# Eight-wheeled unmanned transport platform

**Who needs it**
- Forestry crews, hill-site contractors and relief teams who supply places that a truck can't reach.
- Today they carry loads by hand or wait for a forklift. They want a driverless carrier that brings one pallet, raises its deck to a dock and hands the load over by itself.

**Load and handover**
- Payload 1,000 kg; 500 kg on steep missions.
- Pallets to ISO 6780, 1,200 x 1,000 mm, loaded up to 1,100 mm high.
- Docks 1,000 to 1,150 mm above the ground. Raise and hand over within 30 s, on level ground.

**Driving**
- 8 km/h on the level.
- Short ramps of 30° with 500 kg; stand braked on 30° with 1,000 kg.
- Side slopes of 15°, laden.
- Turn round, laden, on an earth track 3.2 m wide.
- Ground clearance 125 mm; fords 300 mm deep.
- See obstacles ahead, and the dock behind.

**Size, power and environment**
- At most 2,400 mm long and 1,750 mm wide.
- At most 1,200 kg without load.
- 96 V battery, to suit the users' chargers; 18 kW of drive power; an eight-hour shift.
- IP65; mud, rain and frost.

**Safety and service**
- Emergency stops to ISO 13850, within reach at both ends.
- A dead vehicle must be towable.
- Users service it with hand tools and a hoist, also under the raised deck.

**Making and cost**
- 30 a year.
- A middle-priced work vehicle: cost matters, but less than getting home.
- The maker is a small steel fabricator with a machine shop. There is no money for press tools or moulds, and fitters build one vehicle at a time.

The designer's answer:

Lengths are in mm. Heights are above the ground with the deck down.

## 1. What the ground does to it
- The pieces add up to about 1,300 kg, an estimate until one is weighed. I therefore size for 2,350 kg laden, with 50 in hand for stronger brakes and reducers, not for the permitted 2,200.
- On rough ground two wheels a side may carry everything, with 2 g jolts: 2,350 x 9.81 x 2 / 4 = 11.5 kN a wheel.
- A 30° ramp with 500 kg and 5% rolling drag needs 1,850 x 9.81 x (0.50 + 0.043) = 9.9 kN of pull.

## 2. Eight fixed wheels, steered by speed
Steered axles need linkages, joints and room for the wheels to swing. I fix all eight wheels and drive the two sides at different speeds. At a sideways grip of 0.5, turning on the spot takes 2,350 x 9.81 x 0.5 x 0.488 / 1.34 = 4.2 kN a side, or 990 N m at a 235 tyre radius.

Rocking axles would share the load better, but add sealed pivots. At this speed, soft 470 x 240 tyres serve as the springs. Each is rated at 750 kg; standing on four wheels puts 590 kg on each.

## 3. Two motors inside, chains to the wheels
Motors in the hubs would mean eight gearboxes, eight inverters and eight sets of cables in the mud. I use two 9 kW motors inside the hull, each with a 26.5:1 planetary reducer and a spring-applied brake.
- Speed: 3,000 / 26.5 = 113 rpm, or 10 km/h.
- Pull: 2 x 1,410 N m / 0.235 m = 12.0 kN peak, against 9.9 needed. Rated torque of 720 N m gives 6.1 kN, so steep ramps must be short.
- Holding 1,000 kg on 30° takes 51 N m at each 60 N m brake.

Reducer, motor, brake and encoder are 485 long. Two sets back to back need 970, and there are 590 between the chain walls. So the left set lies between axles 1 and 2, the right one between 3 and 4, and the battery sits in the middle.

Four 16B chains a side run in two planes. If one chain carries the whole peak, it pulls 1,410 / 0.0691 = 20.4 kN, a third of the standard's 60 kN breaking load. Seventeen teeth is the limit: on 18, the chain would reach 83.6 below the axle, and the wear strips on the floor begin at 81. Idlers in jacked forks take up 30 or 50 of travel. The long chains' lower runs slide on acetal strips.

## 4. A hull that is frame and boat at once
A tube frame with bolted boxes would need a seal round every box. One welded S355 box does both jobs: 8 mm sides, 5 mm chain walls, and a 4 mm belly folded from one sheet.

A wheel's 11.5 kN acts 264 outside the side plate. Ribs beside the axles turn that moment into a vertical pair of 11.5 x 264 / 108.5 = 28 kN in side plate and chain wall. If both plates stay upright, the 52-high drive ribs see about 225 MPa and the 68-high axle ribs about 130, against a yield of 355. If one tilts freely, the drive ribs see 450 or more, past yield. The tilt has to be worked out, and the ribs thickened if need be, before a strain-gauge test.

## 5. Axle units that bolt on
Each turned aluminium housing holds a 40 mm 42CrMo4 shaft in two tapered roller bearings, with a lip seal at each end and an O-ring on its spigot. At the shaft's 34.8 neck, 11.5 kN x 37 gives at most 105 MPa of bending from the vertical load. Skidding round a turn adds a side load at the tyre: at a grip of 0.5, 5.75 kN x 235 = 1,350 N m, or up to 330 MPa more. Fatigue under both loads has to be worked out, then tested. A damaged unit comes off with six M10 screws, once wheel, hub and sprocket are off. Whatever stands beside that sprocket (battery, electronics tray or heat plate) has to come out first.

## 6. Raising the deck by 400
Corner columns lose: there are only 241 between hull and deck for a stroke of 400, so each would need several telescoping stages. A scissor of four 20 mm plate arms, 1,150 between pins, folds to 7°. One cylinder pushes the inner arms through a stroke of 129.

The lowest position is the worst, because the deck there rises 3.6 times as fast as the rod. Load, deck and half the arms weigh 12.4 kN, so the rod needs 45 kN. A 70 bore at 160 bar gives 61. Pins are hardened and run in greased bronze bushes. Lowered, the deck rests on four buffers. Two hinged props hold it up for service.

## 7. Handing over the pallet
A fork or push-chain needs its own stroke beyond the tail. Twelve chained rollers, one of them a drum motor, need none. The eleven plain ones have aluminium tubes, which wear sooner than steel but save about 50 kg. The drum's peak of 40 N m pulls 1,050 N. A full pallet needs about 810 N: 3% drag, and a 3° tilt, the most at which the lift may rise and the stop sink.

Side guides stand 1,020 apart. A front bar and a rear blade stand 1,230 apart. An electric cylinder sinks the blade by 60, to 7 below the roller tops. Guides, not the cylinder, take the load's thrust.

## 8. Energy, heat and water
Three lithium iron phosphate modules give 96 V x 180 Ah = 17.3 kWh, so a shift may average 2.1 kW. Inverters and motors are liquid-cooled, which lets the hull stay shut. The radiator stands outside; at 80 W/K, 2 kW of loss warms the coolant 25 K over the air.

Hatches are above 500. Spacers stop their foam gaskets at 3.5 of 5. The membrane vents start at 362.

Heavy leads, hoses and signal cables lie in slotted combs over the battery. Two deck cables follow an inner arm, with a loop at each end. The lift's hose hangs in a loop that takes the cylinder's swing.

## 9. Seeing and stopping
A laser scanner, camera and two ultrasonic sensors look ahead; a camera and two ultrasonic sensors look astern. One stop button sits on the right shoulder near the nose, and one on top of each cheek at the deck's tail. On the hull's tail a button would sit at 392, and the standard asks for at least 600. On the cheeks the dock can't press or hide them, and nobody has to reach across the load. Their two channels follow the arm in the light bar's cable. Any of the three cuts motor torque and drops both brakes through two relay channels. A pull handle releases the brakes for towing.

## Making, at 30 a year
- **Hull, lift and deck:** laser-cut, folded or sawn S355, welded in jigs. No piece needs a die of its own.
- **Axle seats:** bored after the hull is welded, so heat can't pull them out of line.
- **Housings, shafts, hubs, sprockets, pins:** turned; splines hobbed or broached; running seats ground.
- **Rims:** spun DC01 halves, welded together.
- **Hatches, deck skirts and front plate:** flat or folded 5052 aluminium.
- **Bought:** tyres, bearings, seals, chains, idlers, motors, reducers, brakes, battery, electronics, hydraulics, conveyor rollers.

## Assembly and service
1. Bore and tap each drive seat on its chain wall; weld, machine and coat the hull.
2. Lay in the wear strips, then fit tensioners, axle units, sprockets and drives; close the chains.
3. Fit electronics, battery, cables and hoses; close the hatches.
4. Bolt on the lift base; pin in arms and cylinder.
5. Build the deck, pin it on, and mount the wheels.

Ten rollers lift out once the side guides are off; the last two slide out at the tail, the inner one after the stop buttons beside it are out. The battery comes out only after the lift is unbolted. The battery's weight belongs low and central, but this stays open: the buyer must say whether users can unbolt the lift; if not, hull and lift base must be redrawn.

## Check against the brief
The model that follows doesn't yet have the changes called for below. It can't be released without them.
- **Payload 1,000 kg:** to be tested; cylinder and tyres are sized for it above, but ribs, shafts under side load, arms and deck beams need strength sums, then a load test.
- **Pallet:** met; 10 free on each side and 30 lengthwise, so an unstrapped load can shift that far.
- **Dock heights:** met; roller tops go from 893 to 1,293, for docks of 1,000 to 1,150.
- **Handover in 30 s:** missed where the dock has no drive of its own or the load is strapped; elsewhere met, with 10 s to rise, 2.4 to sink the stop, 8.4 to roll off. A strapped load must first be freed by hand, and the dock must draw in the last stretch, when little weight is left on the driven rollers. The buyer must say whether every dock has such a drive and someone to undo straps; where the drive is lacking, the dock must be given driven rollers; where the helper is, the deck needs a hold that lets go by itself in place of straps.
- **8 km/h:** met, 10.
- **30° ramp, 500 kg:** to be tested. The motors give the pull at peak torque, but for how long is open, and the ground must offer a grip of about 0.6 to climb, more than the 0.5 assumed for turning, and 0.72 before the computer may let the vehicle on, so that it can also stop on the way down.
- **Hold 1,000 kg on 30°:** missed once the brakes wear. New ones only just hold, with 51 of 60 N m, on ground with a grip of at least 0.58; on less, the locked wheels slide. Wear can eat up those 9 N m, so stronger brakes must go in, with reducers to match: 60 x 26.5 already puts 1,590 N m on reducers good for 1,600. Brakes of 80 N m would put 2,120 N m on them and up to 30.7 kN on one chain, half its breaking load, so brake, reducer and chain have to be chosen together, and room found for them. The computer must refuse slopes whose rise over run exceeds four fifths of the route's grip, measured in the same weather; the model lacks that interlock. At a grip of 0.5 that is 22°, where full braking from 10 km/h takes 4.2 m; at 26° the wheels would slide.
- **15° side slope:** to be tested; I estimate tipping near 36°.
- **Turning:** the vehicle sweeps 2.75 m; torque on earth to be tested. On dry concrete at a grip of 0.8, a full load needs 1,580 N m a side, so there it must turn in an arc.
- **Clearance:** 140 under the drain plugs on round tyres; how far a full load squashes them is to be tested. Beyond 15 it misses the 125, and needs stiffer or larger tyres.
- **Ford and IP65:** to be tested.
- **Frost:** not shown. Battery heaters and glycol are in; the buyer must name the lowest temperature, to check heaters, oil and grease against.
- **Length and width:** met, 2,165 of 2,400 and 1,580 of 1,750.
- **Mass 1,200 kg:** missed by about 8%, even with aluminium tubes on the plain rollers. The 100 kg, and what stronger brakes and reducers add, must come out of arms, hull and deck, with new strength sums to prove them.
- **96 V and 18 kW:** met, by three 32 V modules in a row and two 9 kW motors. Whether the users' chargers fit is open until the buyer gives their plug and end voltage.
- **Eight hours:** not shown. Laden at 8 km/h, 5% drag alone takes 2.6 kW, above the 2.1 that the battery can average. The buyer must say how much of a shift is driving; if the sum then falls short, the battery must grow. After that, to be tested on real routes.
- **Seeing obstacles and dock:** to be tested. The two posts ahead of the scanner, left and right, each hide about 10° of its view; camera and ultrasonic sensors must cover that.
- **Stops to ISO 13850:** height met while the tyres squash by less than 22: 622 in front and 912 to 1,312 at the tail, where the standard asks for at least 600. Stopping is to be tested.
- **Towing:** to be tested.
- **Service with hand tools and a hoist:** to be tested; the battery, power box and inverters, and the sprockets beside them, come out only with the lift unbolted; so do both drives.
- **Cost:** not costed.

design.py (build123d, millimetres) builds the pieces and their assembly, and ends with product, the parts list, where each made piece names the folder of its shop programs. Its other words: bodies: what moves as one, the first standing still; joins: how the copies of a body hold; joints: a tree, each at 0 in the pose drawn; stops: copies that meet at the end of a range; loops: pins that close a linkage; couples: gears, screws, belts and cables; rolls: how it runs on the floor; cables: drawn only; order: each copy with the way it comes from, and how far; show: about six seconds of the product at work; along: threaded on before the wire is fixed; carries: the load of its use; yearly: how many are made in a year; spec: the ratings, loads, sizes and flows of such a product; drives: what moves each axis; tools: tool points with their payload. Part 1 of 5:

FILE: design.py
"""Eight-wheeled unmanned transport platform, roller-deck version on a scissor lift. The nose points to -y."""
import math

from build123d import *


# ---------------------------------------------------------------- sizes
# Sizes named _U are distances from the centre plane, the same on both sides.
SIDES = (1, -1)  # left, right
CLEAR = {3: 3.4, 4: 4.5, 5: 5.5, 6: 6.6, 8: 9, 10: 11, 12: 13.5, 16: 17.5}  # ISO 273 medium
COARSE = {3: 0.5, 4: 0.7, 5: 0.8, 6: 1, 8: 1.25, 10: 1.5, 12: 1.75, 16: 2}
CORE = {4: 3.3, 5: 4.2, 8: 6.8, 10: 8.5, 12: 10.2}  # tap drills
BLIND = {4: (8, 12), 5: (10, 14), 8: (14, 20), 10: (18, 21.5), 12: (20, 26)}  # depths of thread and drill in blind holes
FINE = 1.5  # pitch of lock nuts, pivot pins, wheel studs and panel fittings
EDGE_BREAK = 0.3  # chamfer on the outer panels' cut edges where a hand meets them
# Screws without a lock nut are fitted with thread locker

# Wheels
AXLE_PITCH, TRACK, TYRE_D, TYRE_W, TREAD_DEPTH, TREAD_PITCHES = 488, 1340, 470, 240, 11, 18
AXLE_Z, WHEEL_U = TYRE_D / 2, TRACK / 2
AXLES = [(k - 1.5) * AXLE_PITCH for k in range(4)]
BEAD_R, BEAD_HALF, RIM_T, RIM_BEND = 101.2, 95, 3, 6  # 8 x 7.5 inch tubeless rim
PILOT_D, STUD_PCD, STUDS, KNURL_D = 62, 110, 4, 13  # 4/110 wheel flange
RIM_LINE = [(PILOT_D / 2 + 0.15, 0), (82, 0), (85, 46), (BEAD_R - 1.5, 68), (BEAD_R, BEAD_HALF), (113, BEAD_HALF), (117, 102)]
SHOULDER_R = 56
VALVE_D = 11.3  # TR412 valve hole

# Hull
HULL_U, SIDE_T, SKIN_T, SKIN_BEND = 410, 8, 4, 6  # thicknesses
INSIDE_U = HULL_U - SIDE_T
NOSE_Y, HULL_L, BELLY_Z, CHIN_Z, BROW_Z, HULL_TOP, UNDERCUT = -920, 2000, 145, 338, 448, 500, 142
TAIL_Y, FLOOR_Z, UNDER_TOP = NOSE_Y + HULL_L, BELLY_Z + SKIN_T, HULL_TOP - SKIN_T
BROW = UNDER_TOP - BROW_Z
HULL_LINE = [(NOSE_Y + BROW, UNDER_TOP), (NOSE_Y, BROW_Z), (NOSE_Y, CHIN_Z), (NOSE_Y + UNDERCUT, BELLY_Z),
             (TAIL_Y - UNDERCUT, BELLY_Z), (TAIL_Y, CHIN_Z), (TAIL_Y, BROW_Z), (TAIL_Y - BROW, UNDER_TOP)]
WALL_U, WALL_T, WALL_TOP, ACCESS_D = 295, 5, 412, 158  # chain walls
BAY_W, BAY_U = INSIDE_U - WALL_U - WALL_T, (INSIDE_U + WALL_U + WALL_T) / 2
RIB_T, RIB_OFF, RIB_LEG, RIB_TIP, RIB_TOP, RIB_ROOT_R = 10, 92, 30, 11, 330, 25  # ribs across the chain bays, beside the axles
AXLE_RIB_ZS, DRIVE_RIB_ZS = (182, 250), (216, 268)  # their bars lie between a chain's two runs
STRIP_L, STRIP_W, STRIP_T = AXLE_PITCH - 2 * RIB_OFF - RIB_T - 2, BAY_W - 8, 5  # wear strips under the long chains
MEMBER_W, MEMBER_H, MEMBER_HOLES = 20, 30, (50, 122, 222)  # cross members
BATTERY_Y, HEAT_YS, TRAY_YS, TRAY_MEMBER_Z = 342, (632, 880), (-830, -632), 262
EYE_X, EYE_Z, EYE_T, LAMP_X, LAMP_Z, CAMERA_Z = 188, 388, 15, 305, 388, 410
SONAR_X, SONAR_Z, VENT_Y, VENT_Z = 245, 388, NOSE_Y + 42, 385  # the tail's lamps, eyes, camera and sonars
PORT_Y, PORT_Z, PORT_L, PORT_H, PORT_T, PORT_SCREWS = -760, 384, 150, 92, 28, (126, 68)
PORT_HOLLOW, PORT_SINK, PORT_GASKET_T, PORT_GAP, SEALED = (100, 68), 7, 2, 1.6, 0.8  # SEALED: what is left of a sealing washer
CHARGE_X, TAIL_Z = 110, 392  # charging socket
COOLER_Y, COOLER_W, COOLER_L, COOLER_H, ISOLATOR_X, RELEASE_X = 985, 410, 86, 180, 255, -255  # on the top plate behind the rear hatch
PANEL = {size: size + 0.3 for size in (12, 16, 20, 22, 30, 32)}  # holes for fittings with a lock nut; 22.3 is that of IEC 60947-5-1
DRAINS = [(0, -560), (BAY_U, -AXLE_PITCH), (-BAY_U, AXLE_PITCH)]
FEED_Y = 562  # the top module's connector

# Hatches and console
HATCH_U, HATCH_T, GASKET_W, HATCH_SCREW_IN = 402, 4, 27, 13
GASKET_T, SPACER_H, SPACER_D, RIVET_HOLE, CLINCH_HOLE = 5, 3.5, 13, 9, 6.4  # the rivet nuts' heads stop the foam's squeeze at 30%
HATCHES = {"Front": (NOSE_Y + BROW, -570, 0), "Middle": (-405, 475, 4), "Rear": (587, 935, 2)}  # from, to, screws along each side
HATCH_Z = HULL_TOP + SPACER_H
HATCH_TOP, LIP_Y, LIP = HATCH_Z + HATCH_T, -898, 19
HOOD_T, HOOD_TOP, HOOD_BACK, HOOD_FOOT, HOOD_SLOPE = 2, 622, -618, 20, (42, 12)
CONSOLE_U, CONSOLE_FRONT, SHOULDER_U, SHOULDER_FRONT, BUTTON_Y = 245, -762, 395, -775, -680
SHOULDER_W, SHOULDER_X = SHOULDER_U - CONSOLE_U - 1, (SHOULDER_U + CONSOLE_U + 1) / 2
CONSOLE_SCREWS, SHOULDER_SCREWS = (-200, -90, 90, 200), (-42, 42)
BONNET_RISE, BONNET_SLOPE, BONNET_L, BONNET_LIP, BONNET_SCREWS = 2.5, 14, 122, 30, (-360, -120, 120, 360)
BONNET_Y = LIP_Y + BONNET_RISE
LIDAR_Y, LIDAR_D, LIDAR_H, PLINTH_W, PLINTH_H, POST_D = -833, 87, 64, 100, 48, 10
LIDAR_SCREWS, GUARD_POSTS, LIDAR_LEAD, LEAD_BORE = [(-28, 8), (28, 8)], [(-37, -40), (37, -40)], (0, 18), 30
HEAD_W, HEAD_T, HEAD_FRONT, HEAD_BACK, ANTENNA_Y, HEAD_LEAD_Y = 100, 4, -918, -668, -858, -696
HEAD_SCREWS, GROMMET_HOLE, DRIVER_HOLE, GLAND_OFF = [(x, y) for x in (-30, 30) for y in (-708, -682)], 24, 10, 14

# Axle unit
SEAT_D, SEAT_T, SPIGOT_D, SEAT_PCD, SEAT_SCREWS = 164, 15, 110, 138, 6
FLANGE_U, FLANGE_T, HOUSING_IN, HOUSING_OUT, HOUSING_D, HOUSING_BORE = HULL_U + SEAT_T, 16, 398, 628, 100, 68
BEARING_BORE, BEARING_D, BEARING_T, CONE_W, CUP_W = 40, 80, 19.75, 18, 16  # ISO 355 tapered roller bearing 30208
SEAT_DEPTH, SEAL_BORE, SEAL_W = 32, 60, 8  # DIN 3760 seal 60 x 80 x 8
CUP_IN, CUP_OUT = HOUSING_IN + SEAT_DEPTH, HOUSING_OUT - SEAT_DEPTH
CONE_IN, CONE_OUT = CUP_IN - BEARING_T, CUP_OUT + BEARING_T
RING_U, RING_CORD, RING_GROOVE_D, RING_GROOVE_W = 415, 3, 105.2, 4  # O-ring 105 x 3
HUB_RING, HUB_CORD, HUB_RECESS = 48, 2, 1.5  # O-ring 48 x 2, which shuts the hub's spline off from the bearings
SHIM_D, SHIM_T = 50, 1  # DIN 988; chosen behind the inner cone for an end play of 0.03 to 0.1
COLLAR_D, NUT_D, NUT_AF, NUT_H, THREAD_L, RELIEF_D, RELIEF_W = 48, 30, 46, 15, 20, 27.6, 3
AXLE_SPLINE, SPLINE_PLAY = dict(tip=39.5, module=1, teeth=37, angle=20, shift=0.25, depth=2.25), 0.08  # involute, flank-centred; its depth is in modules
DRIVE_SPLINE = dict(tip=54.6, module=2, teeth=26, angle=30, shift=0.2, depth=1.1)  # DIN 5480 55 x 2 x 26, as on the reducer's shaft
HUB_GUIDE_L, NECK_D, NECK_L, NECK_RAMP = 12, 34.8, 10, 5  # a plain seat under the hub takes the wheel's bending; the hob runs out in a neck
HUB_FACE, HUB_T, HUB_D, HUB_NECK, HUB_PILOT, SHIELD_U = WHEEL_U - RIM_T, 12, 136, 70, 8, 639
HUB_END = HUB_FACE + HUB_PILOT

# Chain drive
CHAIN = dict(pitch=25.4, teeth=17, roller=15.88, inner=17.02, plate=3.6, height=21)  # ISO 606 16B-1
SPROCKET_D, TOOTH_W, ROW_GAP, SPROCKET_U, SPROCKET_WAIST, SPROCKET_HUB = 149, 16, 42, 322, 100, 66
SPROCKET_W = ROW_GAP + TOOTH_W
ROWS_U = (SPROCKET_U + TOOTH_W / 2, SPROCKET_U + TOOTH_W / 2 + ROW_GAP)
SHAFT_IN, SHAFT_OUT = SPROCKET_U + 1 - THREAD_L, HUB_END - 1 + THREAD_L
DRIVE_A, DRIVE_Z, RATIO = -AXLE_PITCH, 332, 26.5  # each side's layout is the other's, turned half round
DRIVE_SEAT_D, DRIVE_SPIGOT, DRIVE_PCD, DRIVE_SCREWS = 244, 160, 215, 8
DRIVE_U, END_WASHER_D, END_WASHER_T = WALL_U - SEAT_T, 75, 6
REDUCER_L, MOTOR_L, BRAKE_L, MOTOR_SQUARE, MOTOR_PCD, BRAKE_PCD, ENCODER_SPAN = 155, 230, 68, 170, 200, 145, 76
MOTOR_U, GLAND_U, GLAND_H, GLANDS = DRIVE_U - REDUCER_L, -50, 118, (25, 0, -25)
BRAKE_U = MOTOR_U - MOTOR_L
ENCODER_U = BRAKE_U - BRAKE_L
JACKET_US, JACKET_OFF, JACKET_H, HOSE_D = (30, 55), 50, 92, 16  # a motor's two coolant spigots
HOSE_DROP_Y = 332  # the rear motor's terminal box stands behind its spigots, so its return hose drops ahead of the motor and passes under it
LEVER_U, LEVER_H = ENCODER_U + 13, 96  # a brake's release lever
IDLER_CHAIN, IDLER_D = {**CHAIN, "teeth": 11}, 100
FORK_D, FORK_FLATS, FORK_SLOT, FORK_TIP, FORK_THROAT, FORK_BACK, FORK_ROUND = 54, 48, 34, 22, 52, 64, 10  # lengths from the idler's centre
STEM_D, STEM_RELIEF_D, STEM_NUT_AF, STEM_NUT_H, BRIDGE_AT, BRIDGE_T, BRIDGE_ENDS = 20, 17.6, 30, 10, 77, 20, (-25, 65)
LINK_PIN_D, LINK_PIN_PLAY, E_CLIP = 16, 0.05, (12, 23, 1.3)  # grooved pins of idlers and props; DIN 6799 groove, outside and thickness
WHEELS_AZ = [(AXLES[0], AXLE_Z), (DRIVE_A, DRIVE_Z), *[(a, AXLE_Z) for a in AXLES[1:]]]  # the five sprockets of a side, in a row
LOOPS = [(38, 82), (38, 82), (56, 55), (56, 55)]  # links of each chain, and its idler's height over the line of centres
SHORT_TRAVEL, LONG_TRAVEL = 30, 50  # of the idlers: each takes up 2.4% of its chain

# Electrics, with (width, length, height, screw) of each cased unit
MODULE_W, MODULE_L, MODULE_H, MODULE_PITCH, PAN_U, PAN_T = 165, 640, 235, 172, 266, 3
HEAT_T, TRAY_T, TRAY_U, MOUNT_H, UNIT_FOOT = 8, 6, 240, 20, 6
PAN_Z = FLOOR_Z + MEMBER_H
HEAT_Z, TRAY_Z = PAN_Z + HEAT_T, TRAY_MEMBER_Z + MEMBER_H + MOUNT_H
HEAT_Y, TRAY_Y = sum(HEAT_YS) / 2, sum(TRAY_YS) / 2
INVERTER, POWER_BOX, COMPUTER, CONVERTER = (150, 165, 75, 6), (170, 165, 120, 6), (160, 130, 60, 5), (46, 120, 45, 4)
RADIO, MODULE_BOX = (120, 80, 40, 5), (140, 220, 90, 6)
INVERTER_X, COMPUTER_X, CONVERTER_XS, RADIO_X, RADIO_Y = 182, -122, (132, 184), 130, -690
COOLER_STUDS, SPIGOT_H, SPIGOT_L = (-INVERTER_X, 0, INVERTER_X), 35, 14  # return, lead and flow; an inverter's coolant spigots
BOARD_L, BOARD_W, BOARD_T, BOARD_X, STANDOFF_H = 150, 110, 1.6, 34, 16
BOARD_HOLES = [(x, y) for x in (-70, 0, 70) for y in (-50, 50)]

# The harness: (x, z, diameter) of each long run, held by four combs
COMB_YS, COMB_T, COMB_SINK, PHASE_LANE, LOW_LANE, TOP_LANE, PHASE_PITCH = (-210, -70, 70, 210), 5, 10, 464, 470, 483, 45
LANES = {"encoder": (-246, LOW_LANE, 6), "camera": (-165, TOP_LANE, 6), "contactor": (-90, TOP_LANE, 7), "key": (258, TOP_LANE, 6),
         "control": (90, TOP_LANE, 9), "computer": (110, TOP_LANE, 9), "bus": (135, LOW_LANE, 6), "brake": (155, LOW_LANE, 6),
         **{f"phase {k}": (k * PHASE_PITCH - INVERTER_X, PHASE_LANE, 13) for k in (-1, 0, 1)}, "release": (LEVER_U, PHASE_LANE, 6),
         **{f"hose {k}": (u, TOP_LANE, HOSE_D) for k, u in enumerate(JACKET_US)},
         **{f"{name} {s}": (s * u, z, 5) for name, u, z in (("lamp", 270, TOP_LANE), ("sonar", 282, LOW_LANE)) for s in SIDES}}
# P-clips as (bore, screw), and the places of their screws
HARNESS_CLIP, LEAD_CLIP, DECK_CLIP, CLIP_T = (12, 4), (6, 4), (6, 6), 2
TIE_CLIPS, BEACON_CLIP_U, ARM_CLIPS, ARM_CLIP_UP, FRONT_CLIPS, FRONT_CLIP_Y = (-40, -110), 188, (110, -220, -470), 34, (-600, -200, 200, 600), -500
TAIL_CLIPS = (-540, -150)

# Lift
PAD_T, PAD_L, PAD_IN, PAD_YS, PAD_HOLES_U, PAD_HOLE_OFF = 20, 100, 214, (-462, 530), (232, 266), 24
TUBE, TUBE_T, TUBE_R, BASE_FRONT, BASE_BACK, BEAM_W, BEAM_T = 50, 4, 8, -565, 1000, 100, 8  # walls
BASE_Z, RAIL_IN = HULL_TOP + 2 * PAD_T, HULL_U - TUBE
BASE_TOP, RAIL_U = BASE_Z + TUBE, HULL_U - TUBE / 2
BASE_TIES = (100, 845)
PROP_Y, PROP_Z, PROP_L, PROP_SWING, PROP_HEEL, PROP_HOLE = 760, BASE_Z + TUBE / 2, 510, 92, 59.5, LINK_PIN_D + 0.25  # service props, inside the rails
REST_YS, REST_W, BUFFER_D, BUFFER_H, BEACON_Y = (-310, 795), 40, 40, 50, 920
SHELF_X, SHELF_W, SHELF_T, SHELF_YS, PACK_Y = 138, 150, 6, (-520, 120), -175
OIL_LOOP = (58, PACK_Y + 70)  # the lift's hose drops here, between power pack and cylinder, and hangs in a loop under the port block
PIVOT_Y, PIVOT_Z, RISE, ARM_L, ARM_T, ARM_END, ARM_WAIST, LIFT = -400, 590, 142, 1150, 20, 40, 50, 400  # thickness and travel
ARM_ANGLE, ARM_TOP_ANGLE = (math.degrees(math.asin(h / ARM_L)) for h in (RISE, RISE + LIFT))
SPAN, TOP_SPAN = (ARM_L * math.cos(math.radians(a)) for a in (ARM_ANGLE, ARM_TOP_ANGLE))
CROSS_Y, CROSS_Z, UPPER_Z = PIVOT_Y + SPAN / 2, PIVOT_Z + RISE / 2, PIVOT_Z + RISE
PIN_D, PIN_HEAD_H, PIN_THREAD_L, BUSH_D, BUSH_FLANGE_D, BUSH_FLANGE, ARM_GAP = 40, 8, 19, 46, 58, 5.5, 6
BUSH_PRESS, PIN_PLAY, OVERRUN = 0.08, 0.14, 4  # pressing a bush in takes half the play; piston and rollers can overrun, so the buffers take the load
BRACKET_U = RAIL_IN - ARM_T  # inner faces of the pivot brackets, outer arms, inner arms and lower tracks
OUTER_U = BRACKET_U - ARM_GAP - ARM_T
INNER_U = OUTER_U - ARM_GAP - ARM_T
LOW_TRACK_U = INNER_U - ARM_GAP - ARM_T
TRACK_ROLLER_D, TRACK_PLAY, TRACK_FROM, TRACK_TO, TRACK_LIGHT = 60, 0.4, 540, BASE_TIES[1] - TUBE / 2, 44
TIE_D, TIE_T, OUTER_TIE, INNER_TIE = 60, 5, 440, 270  # along the arms from their crossing
YOKE_W, YOKE_H, YOKE_T, YOKE_AT, ROD_EYE = 100, 80, 6, -95, (-162, 92)  # on the inner arms
FOOT_EYE, LUG_T, LUG_GAP, LUG_R, CLEVIS_D = (-415, 590), 15, 42, 36, 30
CLEVIS_L, CLEVIS_WASHER_T = LUG_GAP + 2 * LUG_T + 0.5, 4
CLEVIS_HEAD_D, CLEVIS_FLAT, KEEPER_AT, FOOT_KEEPER, ROD_KEEPER = 46, 19.5, 26.2, 90, -90  # a screw's head beside a flat keeps each clevis pin from turning
LOCK_D, SPOT_D, SPOT_R, OUTER_LOCK, INNER_LOCK = 8, 6, 11, -90, 90  # a dog-point screw locks each pivot pin; its spot is marked at a trial fit
GREASE_D, GREASE_GROOVE_D, GREASE_GROOVE_W, NIPPLE_HOLE = 3, 38, 3, (8, 11)  # grease way of a pivot pin, and depths of its nipple's thread and drill

# Deck
DECK_U, DECK_T, DECK_BOTTOM, DECK_TOP, DECK_FRONT, DECK_BACK, DECK_END = 685, 4, 741, 912, -535, 950, 1190
TOP_FLANGE, LOW_FLANGE, JOINT_GAP, WEB_U = 85, 45, 3, DECK_U - DECK_T
DECK_Y = (DECK_FRONT + DECK_BACK) / 2
GUIDE_U, GUIDE_T, GUIDE_LIP, GUIDE_SKIRT, GUIDE_SCREW_Z, GUIDE_NUT_HOLE = 510, 3, 15, 44, 888, 8.7  # side guides, for a pallet 1000 wide
GUIDE_SCREWS = [DECK_Y + (k - 2.5) * 280 for k in range(6)]
BEARER_Z, FRONT_TIE_T = 762, 6
DECK_TIES = (DECK_FRONT + TUBE / 2, BASE_TIES[1], DECK_END - TUBE / 2 - 5)
FACE_T, FACE_PITCH, WINDOW_W, WINDOW_H, WINDOW_Z, WINDOW_SCREW_X = 5, 263, 270, 40, 838, 145
FACE_SCREWS = [(k - 2.5) * FACE_PITCH for k in range(6)]
SKIRT_T, SKIRT_TOP, SKIRT_SCREW_Z, SKIRT_SCREWS = 6, 843, 792, (-320, -120, 200, 520, 780)
SKIRT_SLOTS, SKIRT_SLOT_L, SKIRT_SLOT_H, SKIRT_SLOT_Z = [-20 - k * 200 for k in range(3)], 130, 8, 801
SPLICE_T, SPLICE_YS, SPLICE_Z, SPLICE_H, SPLICE_SCREWS = 8, (890, 1080), 782, 50, (980, 1020, 1060)
ROLLER_CHAIN = dict(pitch=12.7, teeth=14, roller=8.51, inner=7.75, plate=1.6, height=11.8)  # ISO 606 08B-1
ROLLER_D, ROLLER_Z, ROLLERS, ROLLER_LINKS, DRUM, ROLLER_ROWS = 76, 855, 12, 11, 4, (632, 654)
ROLLER_YS = [-422 + k * ROLLER_LINKS * ROLLER_CHAIN["pitch"] for k in range(ROLLERS)]
SPINDLE_D, SPINDLE_GAP, DRUM_FLATS, DRUM_BRACKET_T = 20, 2, 14, 8  # shims fill the gap at the right web
CHAIN_GUARD_U, CHAIN_GUARD_T, CHAIN_GUARD_LIP = 619, 2, 20  # under the rollers' chains
PHOTO_EYE_U, PHOTO_EYE_YS = 660, (DECK_FRONT + 60, DECK_BACK - 60)
TAIL_BUTTON_U, TAIL_BUTTON_Y = 657, sum(ROLLER_YS[-2:]) / 2  # emergency stops on the cheeks, between the last two rollers
LOOP_Y, LOOP_L, LOOP_H, LOOP_T, STOP_U = -65, 165, 46, 8, 385

# Cargo
BOX_Y, BOX_L, BOX_W, BOX_TOP, LID_H, PALLET_H, PALLET_DECK, RUNNER_IN, CARGO_TRAVEL = 102, 1200, 945, 1965, 55, 135, 42, 18, 1500
BOX_Z, STRAP_W, STRAP_T, STRAP_Y = ROLLER_Z + ROLLER_D / 2, 45, 2, 110
RUNNER_FRONT = BOX_Y - BOX_L / 2 + RUNNER_IN

# Load stops: a bar across the front, and behind the pallet a blade that sinks between two rollers
STOP_BAR_W, STOP_BAR_Z = 50, DECK_TOP - LUG_T
TAIL_STOP_Y = RUNNER_FRONT + 1230  # for an ISO 6780 pallet of 1200 x 1000
TAIL_STOP_U, TAIL_STOP_TOP, TAIL_STOP_FOOT, TAIL_STOP_DROP = 450, 946, 835, 60
STOP_GUIDE_U, STOP_GUIDE_TOP, STOP_PLAY = 285, BOX_Z - 5, 0.5
STOP_ROD_Y, STOP_ROD_SCREWS, ACTUATOR_SCREWS = TAIL_STOP_Y + 33, [(s * 22, BOX_Z) for s in SIDES], (80, 24)


# ---------------------------------------------------------------- sketches
def outline(points):
    """A closed face through (x, y) corners; a third number rounds that corner."""
    spots = [Vector(p[0], p[1]) for p in points]
    corners = []
    for k, (point, here) in enumerate(zip(points, spots)):
        back, on = (spots[k - 1] - here).normalized(), (spots[(k + 1) % len(spots)] - here).normalized()
        if len(point) < 3 or not point[2]:
            corners.append((here, None, here))
            continue
        half = math.acos(back.dot(on)) / 2
        run, rise = point[2] / math.tan(half), point[2] / math.sin(half) - point[2]
        corners.append((here + back * run, here + (back + on).normalized() * rise, here + on * run))
    edges = []
    for (start, middle, end), (following, _, _) in zip(corners, corners[1:] + corners[:1]):
        if middle is not None:
            edges.append(Edge.make_three_point_arc(start, middle, end))
        if (following - end).length > 1e-6:
            edges.append(Edge.make_line(end, following))
    face = Face(Wire(edges))
    return face if face.normal_at().Z > 0 else -face


def sheet_faces(points, t, bend):
    """The corners of both faces of a bent sheet. The metal lies left of the points; bend is the inner radius."""
    spots = [Vector(*p) for p in points]
    ways = [(b - a).normalized() for a, b in zip(spots, spots[1:])]
    near, far = [], []
    for spot, before, after in zip(spots, ways[:1] + ways, ways + ways[-1:]):
        turn = before.cross(after).Z
        across = spot + Vector(-before.Y - after.Y, before.X + after.X) * (t / (1 + before.dot(after)))
        radii = (0, 0) if abs(turn) < 1e-9 else (bend + t, bend) if turn > 0 else (bend, bend + t)
        near.append((spot.X, spot.Y, radii[0]))
        far.append((across.X, across.Y, radii[1]))
    return near, far


def folded(points, t, bend):
    """The section of a bent sheet."""
    near, far = sheet_faces(points, t, bend)
    return outline(near + far[::-1])


def turned(points):
    """The half section of a turned piece about z, from (diameter, z) corners."""
    return Plane.XZ * outline([(p[0] / 2, *p[1:]) for p in points])


def polar(radius, angle, centre=(0, 0)):
    return centre[0] + radius * math.cos(math.radians(angle)), centre[1] + radius * math.sin(math.radians(angle))


def circle_of(diameter, count, start=0):
    return [polar(diameter / 2, start + 360 * k / count) for k in range(count)]


def corners_of(width, length, centre=(0, 0)):
    return [(centre[0] + i * width / 2, centre[1] + j * length / 2) for i in (-1, 1) for j in (-1, 1)]


def both(u, thickness):
    """Where a left and a right plate begin along x."""
    return u, -u - thickness


def pitch_radius(chain):
    return chain["pitch"] / 2 / math.sin(math.pi / chain["teeth"])


def teeth_arcs(chain, tip_d):
    """A roller-chain sprocket's outline as three-point arcs, anticlockwise from the gap on +x."""
    radius, step, seat = pitch_radius(chain), 360 / chain["teeth"], chain["roller"] * 0.515
    flank, arcs = chain["pitch"] - seat, []
    reach = math.degrees(math.acos((radius ** 2 + tip_d ** 2 / 4 - flank ** 2) / (radius * tip_d)))
    for k in range(chain["teeth"]):
        angle = k * step
        here, ahead = polar(radius, angle), polar(radius, angle + step)
        chord = angle + 90 + step / 2
        rise, fall = polar(tip_d / 2, angle + step - reach), polar(tip_d / 2, angle + reach)
        arcs += [(polar(seat, angle - 90 - step / 2, here), polar(radius - seat, angle), polar(seat, chord, here)),
                 (polar(seat, chord, here), polar(flank, chord + 190, ahead), rise),
                 (rise, polar(tip_d / 2, angle + step / 2), fall),
                 (fall, polar(flank, chord - 10, here), polar(seat, chord + 180, ahead))]
    return arcs


def teeth(chain, tip_d):
    return Face(Wire([Edge.make_three_point_arc(*arc) for arc in teeth_arcs(chain, tip_d)]))


def spline_bore(spline):
    return spline["tip"] - (2 * spline["depth"] - 0.4) * spline["module"]


def spline_flanks(spline, play=0, points=3):
    """Points on each flank of an involute spline, between the shaft's root and the hub's, anticlockwise from a gap on +x; play comes off the shaft's teeth."""
    module, count, pressure = spline["module"], spline["teeth"], math.radians(spline["angle"])
    radius, root, top = module * count / 2, spline["tip"] / 2 - spline["depth"] * module, spline["tip"] / 2 + 0.1 * module
    thick = module * (math.pi / 2 + 2 * spline["shift"] * math.tan(pressure)) - play
    involute = lambda angle: math.tan(angle) - angle
    half = lambda r: math.degrees(thick / 2 / radius + involute(pressure) - involute(math.acos(radius * math.cos(pressure) / r)))
    rising = [root + (top - root) * k / (points - 1) for k in range(points)]
    return [[polar(r, 360 * (k + 0.5) / count + way * half(r)) for r in rising[::-way]] for k in range(count) for way in (-1, 1)]


def spline_face(spline, play=0):
    flanks = spline_flanks(spline, play)
    return Face(Wire([edge for flank, ahead in zip(flanks, flanks[1:] + flanks[:1]) for edge in (Edge.make_three_point_arc(*flank), Edge.make_line(flank[-1], ahead[0]))]))


def bearing_of(a, b):
    return math.degrees(math.atan2(b[1] - a[1], b[0] - a[0]))


def chain_pins(chain, span, links, phase, press=None):
    """Pin centres of a loop round sprockets at (0, 0) and (span, 0), the first with a gap at phase degrees; an idler at height press holds the upper run down."""
    radius, step, pitch = pitch_radius(chain), 360 / chain["teeth"], chain["pitch"]
    idler, dip, over = (span / 2, press), 0, pitch_radius(IDLER_CHAIN)
    if press:
        dip = math.degrees(math.asin((radius + over) / math.hypot(*idler))) - bearing_of((0, 0), idler)
    arc = lambda centre, r, a, b: lambda f: polar(r, a + (b - a) * f, centre)
    line = lambda a, b: lambda f: (a[0] + (b[0] - a[0]) * f, a[1] + (b[1] - a[1]) * f)
    leave, meet = polar(radius, 90 + dip, (span, 0)), polar(radius, 90 - dip)
    wrap, hug = (180 + dip) / step, 2 * dip * IDLER_CHAIN["teeth"] / 360
    free = links - span / pitch - 2 * wrap - hug
    upper = [(free, line(leave, meet))]
    if press:
        down, up = polar(over, dip - 90, idler), polar(over, -dip - 90, idler)
        upper = [(free / 2, line(leave, down)), (hug, arc(idler, over, dip - 90, -dip - 90)), (free / 2, line(up, meet))]
    runs = [(span / pitch, line((0, -radius), (span, -radius))), (wrap, arc((span, 0), radius, -90, 90 + dip)), *upper, (wrap, arc((0, 0), radius, 90 - dip, 270))]
    pins = []
    for k in range(links):
        along = k + (phase + 90) / step % 1
        for count, run in runs:
            if along <= count + 1e-9:
                pins.append(run(along / count))
                break
            along -= count
    return pins


def hatch_screws(name):
    front, back, along = HATCHES[name]
    u, first, last = HATCH_U - HATCH_SCREW_IN, front + HATCH_SCREW_IN, back - HATCH_SCREW_IN
    return [(u * (k - 2.5) / 2.5, y) for y in (first, last) for k in range(6)] + [(s * u, first + (last - first) * (k + 1) / (along + 1)) for s in SIDES for k in range(along)]


def unit_screws(unit, centre=(0, 0)):
    """A cased unit's screws: four, or two on a small one."""
    width, length, _, screw = unit
    if min(width, length) < 100:
        return [(centre[0], centre[1] + j * (length / 2 + screw + 3)) for j in (-1, 1)]
    return corners_of(width - 30, length + 2 * screw + 6, centre)


def hood_screws(front, xs, centre=0):
    return [(centre + x, y) for x in xs for y in (front - HOOD_FOOT * 0.62, HOOD_BACK + HOOD_FOOT * 0.62)]


def on_inner_arm(point, angle=ARM_ANGLE):
    """Where a point of the inner arms lies in y and z when they stand at this angle."""
    return polar(math.hypot(*point), bearing_of((0, 0), point) - angle, polar(ARM_L / 2, angle, (PIVOT_Y, PIVOT_Z)))


# Worked out from the sizes
SPANS = [math.dist(a, b) for a, b in zip(WHEELS_AZ, WHEELS_AZ[1:])]
SLOPES = [bearing_of(a, b) for a, b in zip(WHEELS_AZ, WHEELS_AZ[1:])]
PHASES = [-sum(SPANS[:k]) / CHAIN["pitch"] * 360 / CHAIN["teeth"] for k in range(5)]  # where a gap of each sprocket points
TENSIONERS = [polar(press, slope + 90, polar(span / 2, slope, start)) for start, span, slope, (_, press) in zip(WHEELS_AZ, SPANS, SLOPES, LOOPS)]
CHAIN_PINS = [chain_pins(CHAIN, span, links, phase - slope, press) for span, slope, phase, (links, press) in zip(SPANS, SLOPES, PHASES, LOOPS)]
CHAIN_US = [ROWS_U[(k + 1) % 2] for k in range(4)]
IDLER_PHASES = [slope + bearing_of((span / 2, press), min(pins, key=lambda pin: math.dist(pin, (span / 2, press))))
                for span, slope, pins, (_, press) in zip(SPANS, SLOPES, CHAIN_PINS, LOOPS)]
ROD_PIN = on_inner_arm(ROD_EYE)
CLOSED, CYLINDER_ANGLE = math.dist(FOOT_EYE, ROD_PIN), bearing_of(FOOT_EYE, ROD_PIN)
STROKE = math.dist(FOOT_EYE, on_inner_arm(ROD_EYE, ARM_TOP_ANGLE)) - CLOSED
VALVE_AT = [(a + b) / 2 for a, b in zip(RIM_LINE[2], RIM_LINE[3])]
VALVE_TILT = bearing_of(RIM_LINE[2], RIM_LINE[3])
BONNET_PLACE, BONNET_FOLD = Pos(0, BONNET_Y, HATCH_TOP + BONNET_RISE) * Rot(BONNET_SLOPE, 0, 0), 45 - BONNET_SLOPE
LIP_SCREWS = [Rot(BONNET_FOLD, 0, 0) * Pos(x, -18, 0) for x in BONNET_SCREWS]
HATCH_GLANDS = [(LIDAR_LEAD[0], LIDAR_Y + LIDAR_LEAD[1]), (SHOULDER_X, BUTTON_Y), *[(s * GLAND_OFF, RADIO_Y) for s in SIDES], (-SHOULDER_X - GLAND_OFF, BUTTON_Y)]
VALVE_PLACE = Rot(0, 0, 45) * Pos(VALVE_AT[0], 0, VALVE_AT[1]) * Rot(0, -VALVE_TILT, 0)
HOOD_SCREWS = hood_screws(CONSOLE_FRONT, CONSOLE_SCREWS) + [p for s in SIDES for p in hood_screws(SHOULDER_FRONT, SHOULDER_SCREWS, s * SHOULDER_X)]
UP = (Align.CENTER, Align.CENTER, Align.MIN)

# Half sections of turned pieces, as (diameter, z); z is the distance from the centre plane on an axle
HOUSING_OUTSIDE = [(SPIGOT_D - 2.05, HOUSING_IN), (SPIGOT_D - 0.05, HOUSING_IN + 3), (SPIGOT_D - 0.05, RING_U), (RING_GROOVE_D, RING_U), (RING_GROOVE_D, RING_U + RING_GROOVE_W),
                   (SPIGOT_D - 0.05, RING_U + RING_GROOVE_W), (SPIGOT_D - 0.05, FLANGE_U), (SEAT_D - 2, FLANGE_U), (SEAT_D, FLANGE_U + 1), (SEAT_D, FLANGE_U + FLANGE_T - 1),
                   (SEAT_D - 2, FLANGE_U + FLANGE_T), (SPIGOT_D + 6, FLANGE_U + FLANGE_T), (HOUSING_D, FLANGE_U + FLANGE_T + 50), (HOUSING_D, HOUSING_OUT - 1), (HOUSING_D - 2, HOUSING_OUT)]
CUP_SEAT = BEARING_D - 0.03  # N7
HOUSING_INSIDE = [(CUP_SEAT + 1.2, HOUSING_IN), (CUP_SEAT, HOUSING_IN + 1), (CUP_SEAT, CUP_IN), (HOUSING_BORE, CUP_IN),
                  (HOUSING_BORE, CUP_OUT), (CUP_SEAT, CUP_OUT), (CUP_SEAT, HOUSING_OUT - 1), (CUP_SEAT + 1.2, HOUSING_OUT)]
CONE_SEAT, END_SEAT, END_D = BEARING_BORE + 0.01, BEARING_BORE - 0.03, AXLE_SPLINE["tip"]  # k6, and f7 under hub and sleeve


def shaft_neck(way, step):
    """Between a spline and the plain seat that begins at step."""
    return [(d, step - way * back) for d, back in ((END_D, 2 * NECK_RAMP + NECK_L), (NECK_D, NECK_RAMP + NECK_L), (NECK_D, NECK_RAMP), (END_SEAT, 0))]


def shaft_end(end, way, step, cone, shoulder):
    """One end of an axle shaft, from its tip inward: thread, relief, spline, neck, plain seat, bearing seat, collar."""
    neck = end + way * THREAD_L
    return [(NUT_D - 3, end), (NUT_D, end + way * 1.5), (NUT_D, neck - way * RELIEF_W), (RELIEF_D, neck - way * RELIEF_W), (RELIEF_D, neck), (END_D - 2, neck), (END_D, neck + way),
            *shaft_neck(way, step), (END_SEAT, cone), (CONE_SEAT, cone + way * 0.5), (CONE_SEAT, shoulder), (COLLAR_D - 1, shoulder), (COLLAR_D, shoulder + way * 0.5)]


STEPS_U = SPROCKET_U + SPROCKET_W + NECK_RAMP, CONE_OUT + HUB_GUIDE_L
SHAFT_ENDS = shaft_end(SHAFT_IN, 1, STEPS_U[0], CONE_IN, CONE_IN + CONE_W + SHIM_T), shaft_end(SHAFT_OUT, -1, STEPS_U[1], CONE_OUT, CONE_OUT - CONE_W)
SPLINES_U = (SHAFT_IN + THREAD_L, STEPS_U[0] - NECK_RAMP - NECK_L), (STEPS_U[1] + NECK_RAMP + NECK_L, SHAFT_OUT - THREAD_L)
SHIELD_SEAT = SEAL_BORE + 1
HUB_OUTSIDE = [(SEAL_BORE - 2, CONE_OUT), (SEAL_BORE, CONE_OUT + 2), (SEAL_BORE, SHIELD_U - 9), (SHIELD_SEAT + 0.09, SHIELD_U - 8), (SHIELD_SEAT + 0.09, SHIELD_U), (HUB_NECK, SHIELD_U),
               (HUB_NECK, HUB_FACE - HUB_T), (HUB_D - 2, HUB_FACE - HUB_T), (HUB_D, HUB_FACE - HUB_T + 1), (HUB_D, HUB_FACE - 1), (HUB_D - 2, HUB_FACE), (PILOT_D, HUB_FACE), (PILOT_D, HUB_END - 1), (PILOT_D - 2, HUB_END)]


def bored(diameter, start, end, lead=0.5):
    """A through bore with a lead-in at each end."""
    return [(diameter + 2 * lead, start), (diameter, start + lead), (diameter, end - lead), (diameter + 2 * lead, end)]


HUB_INSIDE = [(HUB_RING + 2 * HUB_CORD, CONE_OUT), (HUB_RING + 2 * HUB_CORD, CONE_OUT + HUB_RECESS), (BEARING_BORE + 1, CONE_OUT + HUB_RECESS), (BEARING_BORE, CONE_OUT + HUB_RECESS + 0.5),
              (BEARING_BORE, SPLINES_U[1][0]), *bored(spline_bore(AXLE_SPLINE), SPLINES_U[1][0], HUB_END, 1.5)]
SLEEVE_L = CONE_IN - SPROCKET_U - SPROCKET_W
SLEEVE_OUTSIDE, SLEEVE_INSIDE = [(SEAL_BORE - 1, 0), (SEAL_BORE, 0.5), (SEAL_BORE, SLEEVE_L - 2), (SEAL_BORE - 2, SLEEVE_L)], bored(BEARING_BORE, 0, SLEEVE_L)
SHIELD_D, SHIELD_L = HOUSING_D + 8, 20
SHIELD_OUTSIDE = [(SHIELD_D - 1, 0), (SHIELD_D, 0.5), (SHIELD_D, SHIELD_L - 3), (SHIELD_D - 6, SHIELD_L)]
SHIELD_INSIDE = [(HOUSING_D + 3, 0), (HOUSING_D + 3, SHIELD_L - 8), (SHIELD_SEAT + 1, SHIELD_L - 8), (SHIELD_SEAT, SHIELD_L - 7.5), (SHIELD_SEAT, SHIELD_L - 0.5), (SHIELD_SEAT + 1, SHIELD_L)]
TOOTH_TAPER = (12, 1.5)  # on the diameter, and along the axis


def tooth_row(z):
    return [(SPROCKET_D - TOOTH_TAPER[0], z), (SPROCKET_D, z + TOOTH_TAPER[1]), (SPROCKET_D, z + TOOTH_W - TOOTH_TAPER[1]), (SPROCKET_D - TOOTH_TAPER[0], z + TOOTH_W)]


TWIN_OUTSIDE = tooth_row(0) + [(SPROCKET_WAIST, TOOTH_W), (SPROCKET_WAIST, ROW_GAP)] + tooth_row(ROW_GAP)
SINGLE_OUTSIDE = [(SPROCKET_HUB - 2, 0), (SPROCKET_HUB, 1), (SPROCKET_HUB, ROW_GAP)] + tooth_row(ROW_GAP)
JOURNAL_L, PIN_HEAD_D, GREASE_AT = ARM_GAP + ARM_T + 0.5, 53, ARM_GAP + ARM_T / 2
PIN_TOP, GREASE_GROOVE = JOURNAL_L + PIN_HEAD_H, (GREASE_AT - GREASE_GROOVE_W / 2, GREASE_AT + GREASE_GROOVE_W / 2)
PIN_OUTSIDE = [(NUT_D - 3, -PIN_THREAD_L), (NUT_D, 1.5 - PIN_THREAD_L), (NUT_D, -RELIEF_W), (RELIEF_D, -RELIEF_W), (RELIEF_D, 0), (PIN_D - PIN_PLAY - 1, 0), (PIN_D - PIN_PLAY, 0.5),
               (PIN_D - PIN_PLAY, GREASE_GROOVE[0]), *[(GREASE_GROOVE_D, z) for z in GREASE_GROOVE], (PIN_D - PIN_PLAY, GREASE_GROOVE[1]),
               (PIN_D - PIN_PLAY, JOURNAL_L), (PIN_HEAD_D, JOURNAL_L), (PIN_HEAD_D, PIN_TOP - 1), (PIN_HEAD_D - 4, PIN_TOP)]
BUSH_OUTSIDE = [(BUSH_FLANGE_D, -BUSH_FLANGE), (BUSH_FLANGE_D, 0), (BUSH_D + BUSH_PRESS, 0), (BUSH_D + BUSH_PRESS, ARM_T - 1), (BUSH_D + BUSH_PRESS - 1, ARM_T)]
BUSH_INSIDE = bored(PIN_D, -BUSH_FLANGE, ARM_T)
TRACK_ROLLER_OUTSIDE, TRACK_ROLLER_INSIDE = [(TRACK_ROLLER_D - 2, 0), (TRACK_ROLLER_D, 1), (TRACK_ROLLER_D, ARM_T - 1), (TRACK_ROLLER_D - 2, ARM_T)], bored(BUSH_D, 0, ARM_T)
CLEVIS_OUTSIDE = [(CLEVIS_HEAD_D - 1, -6), (CLEVIS_HEAD_D, -5.5), (CLEVIS_HEAD_D, 0), (CLEVIS_D - 0.06, 0), (CLEVIS_D - 0.06, CLEVIS_L - 1), (CLEVIS_D - 2.06, CLEVIS_L)]
GUARD_L = HOOD_TOP - HATCH_TOP - PLINTH_H
GUARD_OUTSIDE = [(4.8, -10), (6, -9.4), (6, -2), (4.6, -2), (4.6, 0), (POST_D, 0), (POST_D, GUARD_L - 0.5), (POST_D - 1, GUARD_L)]


def fork_outside(travel):
    """From the tips of its legs to the end of its stem; the idler's centre is at z = 0."""
    end = BRIDGE_AT + BRIDGE_T + STEM_NUT_H + travel + 1
    return [(FORK_D - 4, -FORK_TIP), (FORK_D, 2 - FORK_TIP), (FORK_D, FORK_BACK - 2), (FORK_D - 4, FORK_BACK), (STEM_RELIEF_D, FORK_BACK), (STEM_RELIEF_D, FORK_BACK + RELIEF_W),
            (STEM_D, FORK_BACK + RELIEF_W), (STEM_D, end - 1), (STEM_D - 2, end)]


def solid_of(outside):
    return [(0, outside[0][1]), *outside, (0, outside[-1][1])]


# ---------------------------------------------------------------- features
ALONG_X, ALONG_Y = (0, 90, 0), (90, 0, 0)


def holes(diameter, places, length=60, rotation=(0, 0, 0), align=Align.CENTER):
    """Round holes in the piece that is being built, each centred on its place."""
    with Locations(*places):
        Cylinder(diameter / 2, length, rotation=rotation, align=align, mode=Mode.SUBTRACT)


def blind_holes(size, places, rotation=(0, 0, 0)):
    """Tapped holes that begin at their places."""
    for diameter, depth in zip((size, CORE[size]), BLIND[size]):
        holes(diameter, places, 2 * depth, rotation)


def discs(*steps, at=(0, 0), mode=Mode.ADD):
    """Round steps along z, each (diameter, from, to)."""
    for diameter, start, end in steps:
        with Locations((*at, min(start, end))):
            Cylinder(diameter / 2, abs(end - start), align=UP, mode=mode)


def block(x, y, z, mode=Mode.ADD):
    """A box between the pairs of limits."""
    with Locations((min(x), min(y), min(z))):
        Box(abs(x[1] - x[0]), abs(y[1] - y[0]), abs(z[1] - z[0]), align=Align.MIN, mode=mode)


def rounded_box(width, length, radius, centre=(0, 0)):
    a, b, c, d = corners_of(width, length, centre)
    return outline([(*p, radius) for p in (a, c, d, b)])


def disc(diameter):
    return Face(Wire.make_circle(diameter / 2))


def hexagon(across_flats):
    return outline(circle_of(across_flats / math.cos(math.pi / 6), 6))


def eyed(points, centre, radius):
    """A lug: anticlockwise through the points, then round the eye and back."""
    swing = lambda p: math.degrees(math.acos(radius / math.dist(p, centre)))
    start, end = bearing_of(centre, points[-1]) + swing(points[-1]), bearing_of(centre, points[0]) - swing(points[0])
    arc = [polar(radius, start + (end - start) % 360 * f, centre) for f in (0, 0.5, 1)]
    return Face(Wire([*Wire.make_polygon([arc[2], *points, arc[0]], close=False).edges(), Edge.make_three_point_arc(*arc)]))


def box_tube(width, height, wall, length, tapped=(), thread=8):
    """Hollow section along z, centred; tapped: places along its +y wall."""
    with BuildPart() as tube:
        extrude(rounded_box(width, height, 2 * wall), length / 2, both=True)
        extrude(rounded_box(width - 2 * wall, height - 2 * wall, wall), length / 2, both=True, mode=Mode.SUBTRACT)
        if tapped:
            holes(thread, [(0, height / 2, z) for z in tapped], 2 * wall + 2, ALONG_Y)
    return tube.part


def plate(face, thickness, *drilled):
    """A flat piece on z = 0; drilled: (diameter, places) pairs."""
    with BuildPart() as piece:
        extrude(face, thickness, dir=(0, 0, 1))
        for diameter, places in drilled:
            holes(diameter, places)
    return piece.part


def revolved(section):
    with BuildPart() as piece:
        revolve(turned(section), Axis.Z)
    return piece.part


# ---------------------------------------------------------------- hull
def hull_side():
    """Drawn in y and z."""
    rim = [(HULL_LINE[0][0], HULL_TOP), HULL_LINE[0], *[(*p, SKIN_BEND + SKIN_T) for p in HULL_LINE[1:-1]], HULL_LINE[-1], (HULL_LINE[-1][0], HULL_TOP)]
    with BuildPart() as piece:
        extrude(outline(rim), SIDE_T)
        holes(SPIGOT_D + 2, [(y, AXLE_Z) for y in AXLES])
        holes(32, [(VENT_Y, VENT_Z)])
        holes(6, corners_of(*PORT_SCREWS, (PORT_Y, PORT_Z)))
        extrude(rounded_box(PORT_L - 50, PORT_H - 40, 10, (PORT_Y, PORT_Z)), SIDE_T, mode=Mode.SUBTRACT)
    return piece.part


def make_left_side():
    return hull_side()


def make_right_side():
    return hull_side()


def make_belly():
    """Nose panel, floor and tail panel, folded from one sheet."""
    with BuildPart() as piece:
        extrude(Plane.YZ * folded(HULL_LINE, SKIN_T, SKIN_BEND), INSIDE_U, both=True)
        holes(PANEL[20], [(x, y, z) for y in (NOSE_Y, TAIL_Y) for x, z in ((-LAMP_X, LAMP_Z), (0, CAMERA_Z), (LAMP_X, LAMP_Z))], 20, ALONG_Y)
        holes(PANEL[32], [(CHARGE_X, TAIL_Y, TAIL_Z)], 20, ALONG_Y)
        holes(PANEL[30], [(s * SONAR_X, y, SONAR_Z) for y in (NOSE_Y, TAIL_Y) for s in SIDES], 20, ALONG_Y)
        holes(16, [(*p, BELLY_Z) for p in DRAINS], 20)
    return piece.part


def hatch_opening(name):
    front, back, _ = HATCHES[name]
    return rounded_box(2 * (HATCH_U - GASKET_W), back - front - 2 * GASKET_W, 15, (0, (front + back) / 2))


def make_top_plate():
    with BuildPart() as piece:
        block((-INSIDE_U, INSIDE_U), (NOSE_Y + BROW, TAIL_Y - BROW), (0, SKIN_T))
        for name in HATCHES:
            extrude(hatch_opening(name), SKIN_T, mode=Mode.SUBTRACT)
            holes(RIVET_HOLE, hatch_screws(name))
        holes(PANEL[32], [(0, FEED_Y), (ISOLATOR_X, COOLER_Y)])
        holes(PANEL[20], [(x, COOLER_Y) for x in (*COOLER_STUDS, RELEASE_X)])
    return piece.part

def chain_wall(side):
    """Drawn in y and z. It rises to the top plate at both strips, and has an opening for each sprocket and one for the last tensioner's spanner."""
    floor = [p[:2] for p in sheet_faces(HULL_LINE, SKIN_T, SKIN_BEND)[1]]
    toe = [(a[0] + (b[0] - a[0]) * 0.7, a[1] + (b[1] - a[1]) * 0.7) for a, b in ((floor[3], floor[2]), (floor[4], floor[5]))]
    far, near = [(112, WALL_TOP, 8), (84, UNDER_TOP)], [(222, WALL_TOP, 8), (222, WALL_TOP + 30, 4), (86, UNDER_TOP)]  # the wider hump carries the short chains' bridges
    humps = []
    for y in (-DRIVE_A, DRIVE_A):
        half = near if y == side * DRIVE_A else far
        humps += [(y + p[0], *p[1:]) for p in half] + [(y - p[0], *p[1:]) for p in half[::-1]]
    rim = [(toe[0][0], WALL_TOP, 10), toe[0], (*floor[3], 8), (*floor[4], 8), toe[1], (toe[1][0], WALL_TOP, 10), *humps]
    with BuildPart() as piece:
        extrude(outline(rim), WALL_T)
        holes(ACCESS_D, [(y, AXLE_Z + 2) for y in AXLES])
        holes(DRIVE_SPIGOT + 2, [(side * DRIVE_A, DRIVE_Z)])
        extrude(rounded_box(120, 56, 20, (-side * DRIVE_A, WALL_TOP + 30)), WALL_T, mode=Mode.SUBTRACT)
        for y in COMB_YS:
            block((y - COMB_T / 2 - 0.2, y + COMB_T / 2 + 0.2), (WALL_TOP - COMB_SINK, WALL_TOP), (0, WALL_T), Mode.SUBTRACT)
    return piece.part


def make_left_wall():
    return chain_wall(1)


def make_right_wall():
    return chain_wall(-1)


def rib(bar, top):
    """Drawn in x and z. It is welded between side plate and chain wall, so that both plates bear an axle's tilting moment edgewise."""
    # The chain's side has no leg: an ISO 606 16B-1 chain is 36.1 over its pins, and 5.4 more at its connecting link
    edge, leg = BAY_W / 2, BAY_W / 2 - RIB_LEG
    upper_leg = [(edge - RIB_TIP, top, 4), (leg, bar[1], RIB_ROOT_R)] * (top > bar[1])
    return plate(outline([(-edge, bar[0]), (leg, bar[0], 10), (leg, FLOOR_Z), (edge, FLOOR_Z), (edge, top), *upper_leg, (-edge, bar[1])]), RIB_T)


def make_axle_rib():
    return rib(AXLE_RIB_ZS, RIB_TOP)


def make_drive_rib():
    return rib(DRIVE_RIB_ZS, DRIVE_RIB_ZS[1])


def make_wear_strip():
    """It lies captive between two ribs, and a long chain's lower run slides on it."""
    return plate(rounded_box(STRIP_L, STRIP_W, 6), STRIP_T)


def make_tension_bridge():
    """Welded across the chain bay; a fork's stem slides into its slot, which lies over one row of sprockets."""
    (front, back), slot = BRIDGE_ENDS, STEM_D + 1
    with BuildPart() as piece:
        extrude(rounded_box(back - front, BAY_W, 0, ((front + back) / 2, ROW_GAP / 2)), BRIDGE_T)
        extrude(rounded_box(slot - 2 * front, slot, slot / 2, (front, 0)), BRIDGE_T, mode=Mode.SUBTRACT)
    return piece.part


DRIVE_HOLES, SEAT_LEAD = circle_of(DRIVE_PCD, DRIVE_SCREWS, 22.5), 1.5


def seat_ring(outside, bore, screw_size, places):
    with BuildPart() as piece:
        revolve(turned([(bore, 0), (outside, 0), (outside, SEAT_T), (bore + 2 * SEAT_LEAD, SEAT_T), (bore, SEAT_T - SEAT_LEAD)]), Axis.Z)
        holes(screw_size, places)
    return piece.part


def make_axle_seat():
    return seat_ring(SEAT_D, SPIGOT_D, 10, circle_of(SEAT_PCD, SEAT_SCREWS))


def make_drive_seat():
    return seat_ring(DRIVE_SEAT_D, DRIVE_SPIGOT, 12, DRIVE_HOLES)


def make_cross_member():
    with BuildPart() as piece:
        Box(MEMBER_W, MEMBER_H, 2 * WALL_U)
        blind_holes(8, [(0, MEMBER_H / 2, s * x) for s in SIDES for x in MEMBER_HOLES], ALONG_Y)
    return piece.part


PAD_W = HULL_U - PAD_IN
PAD_HOLES = [(u - PAD_IN - PAD_W / 2, PAD_HOLE_OFF) for u in PAD_HOLES_U]


def make_deck_pad():
    return plate(rounded_box(PAD_W, PAD_L, 6), PAD_T, (16, PAD_HOLES))


def make_tow_eye():
    return plate(eyed([(0, 38), (0, -38)], (28, 0), 27), EYE_T, (26, [(28, 0)]))


def make_port_cover():
    """Closes the opening through which the front chain is greased."""
    with BuildPart() as piece:
        extrude(rounded_box(PORT_L, PORT_H, 6), PORT_T)
        chamfer(piece.edges().group_by(Axis.Z)[-1], 2)
        extrude(rounded_box(*PORT_HOLLOW, 10), PORT_T - 6, mode=Mode.SUBTRACT)
        holes(CLEAR[6], corners_of(*PORT_SCREWS))
        holes(12, [(*p, PORT_T) for p in corners_of(*PORT_SCREWS)], 2 * PORT_SINK)
    return piece.part


def make_port_gasket():
    with BuildPart() as piece:
        extrude(rounded_box(PORT_L, PORT_H, 6), PORT_GASKET_T)
        extrude(rounded_box(*PORT_HOLLOW, 10), PORT_GASKET_T, mode=Mode.SUBTRACT)
        holes(CLEAR[6], corners_of(*PORT_SCREWS))
    return piece.part


# ---------------------------------------------------------------- hatches, console and scanner
def hatch_face(name):
    front, back, _ = HATCHES[name]
    return rounded_box(2 * HATCH_U, back - front, 8, (0, (front + back) / 2))


def gasket(name):
    with BuildPart() as piece:
        extrude(hatch_face(name), GASKET_T)
        extrude(hatch_opening(name), GASKET_T, mode=Mode.SUBTRACT)
        holes(SPACER_D + 0.5, hatch_screws(name))
    return piece.part


def make_front_gasket():
    return gasket("Front")


def make_middle_gasket():
    return gasket("Middle")


def make_rear_gasket():
    return gasket("Rear")


def from_lidar(points):
    return [(x, LIDAR_Y + y) for x, y in points]


RADIO_SCREWS = [p for s in SIDES for p in unit_screws(RADIO, (s * RADIO_X, RADIO_Y))]
LIP_NUTS = [BONNET_PLACE * place * Pos(0, 0, -HATCH_T) for place in LIP_SCREWS]


def make_front_hatch():
    with BuildPart() as piece:
        extrude(Plane.YZ * folded([(HATCHES["Front"][1], HATCH_T), (LIP_Y, HATCH_T), (LIP_Y - LIP, HATCH_T - LIP)], HATCH_T, SKIN_BEND), HATCH_U, both=True)
        holes(CLEAR[6], hatch_screws("Front") + from_lidar(LIDAR_SCREWS))
        holes(CLINCH_HOLE, HOOD_SCREWS + RADIO_SCREWS)
        holes(CLINCH_HOLE, [Pos(0, 0, -HATCH_Z) * place for place in LIP_NUTS], 3 * HATCH_T)
        holes(PANEL[16], HATCH_GLANDS)
    return piece.part


def make_bonnet():
    """Slopes from the console to the brow, over the hatch's screws; notched round the scanner's plinth."""
    with BuildPart() as piece:
        extrude(Plane.YZ * folded([polar(BONNET_LIP, 180 + BONNET_FOLD), (0, 0), (BONNET_L, 0)], HOOD_T, HOOD_T), HATCH_U, both=True)
        block((-PLINTH_W / 2 - 1, PLINTH_W / 2 + 1), (LIDAR_Y - PLINTH_W / 2 - 1 - BONNET_Y, BONNET_L), (0, HOOD_T), Mode.SUBTRACT)
        holes(CLEAR[5], LIP_SCREWS, 3 * HOOD_T)
    return piece.part


def make_bonnet_cheek():
    """Drawn in y and z."""
    front, back = (polar(along, BONNET_SLOPE, (BONNET_Y, HATCH_TOP + BONNET_RISE)) for along in (6, BONNET_L))
    return plate(outline([(front[0], HATCH_TOP), (back[0], HATCH_TOP), back, front]), HOOD_T)


def make_middle_hatch():
    return plate(hatch_face("Middle"), HATCH_T, (CLEAR[6], hatch_screws("Middle")))


def make_rear_hatch():
    return plate(hatch_face("Rear"), HATCH_T, (CLEAR[6], hatch_screws("Rear")))


def hood_line(front):
    """The outside of a hood in y and z, from its rear foot over the top."""
    foot = HATCH_TOP + HOOD_T
    return [(HOOD_BACK + HOOD_FOOT, foot), (HOOD_BACK, foot), (HOOD_BACK, HOOD_TOP), (front + HOOD_SLOPE[0], HOOD_TOP), (front, HOOD_TOP - HOOD_SLOPE[1]), (front, foot), (front - HOOD_FOOT, foot)]


def make_console():
    with BuildPart() as piece:
        extrude(Plane.YZ * folded(hood_line(CONSOLE_FRONT), HOOD_T, HOOD_T), CONSOLE_U, both=True)
        holes(CLEAR[5], [(*p, HATCH_TOP) for p in hood_screws(CONSOLE_FRONT, CONSOLE_SCREWS)], 10)
        holes(CLEAR[4], [(*p, HOOD_TOP) for p in HEAD_SCREWS], 10)
        holes(GROMMET_HOLE, [(0, HEAD_LEAD_Y, HOOD_TOP)], 10)
    return piece.part


def make_shoulder_hood():
    with BuildPart() as piece:
        extrude(Plane.YZ * folded(hood_line(SHOULDER_FRONT), HOOD_T, HOOD_T), SHOULDER_W / 2 - HOOD_T, both=True)
        holes(CLEAR[5], [(*p, HATCH_TOP) for p in hood_screws(SHOULDER_FRONT, SHOULDER_SCREWS)], 10)
        holes(PANEL[22], [(0, BUTTON_Y, HOOD_TOP)], 10)
    return piece.part
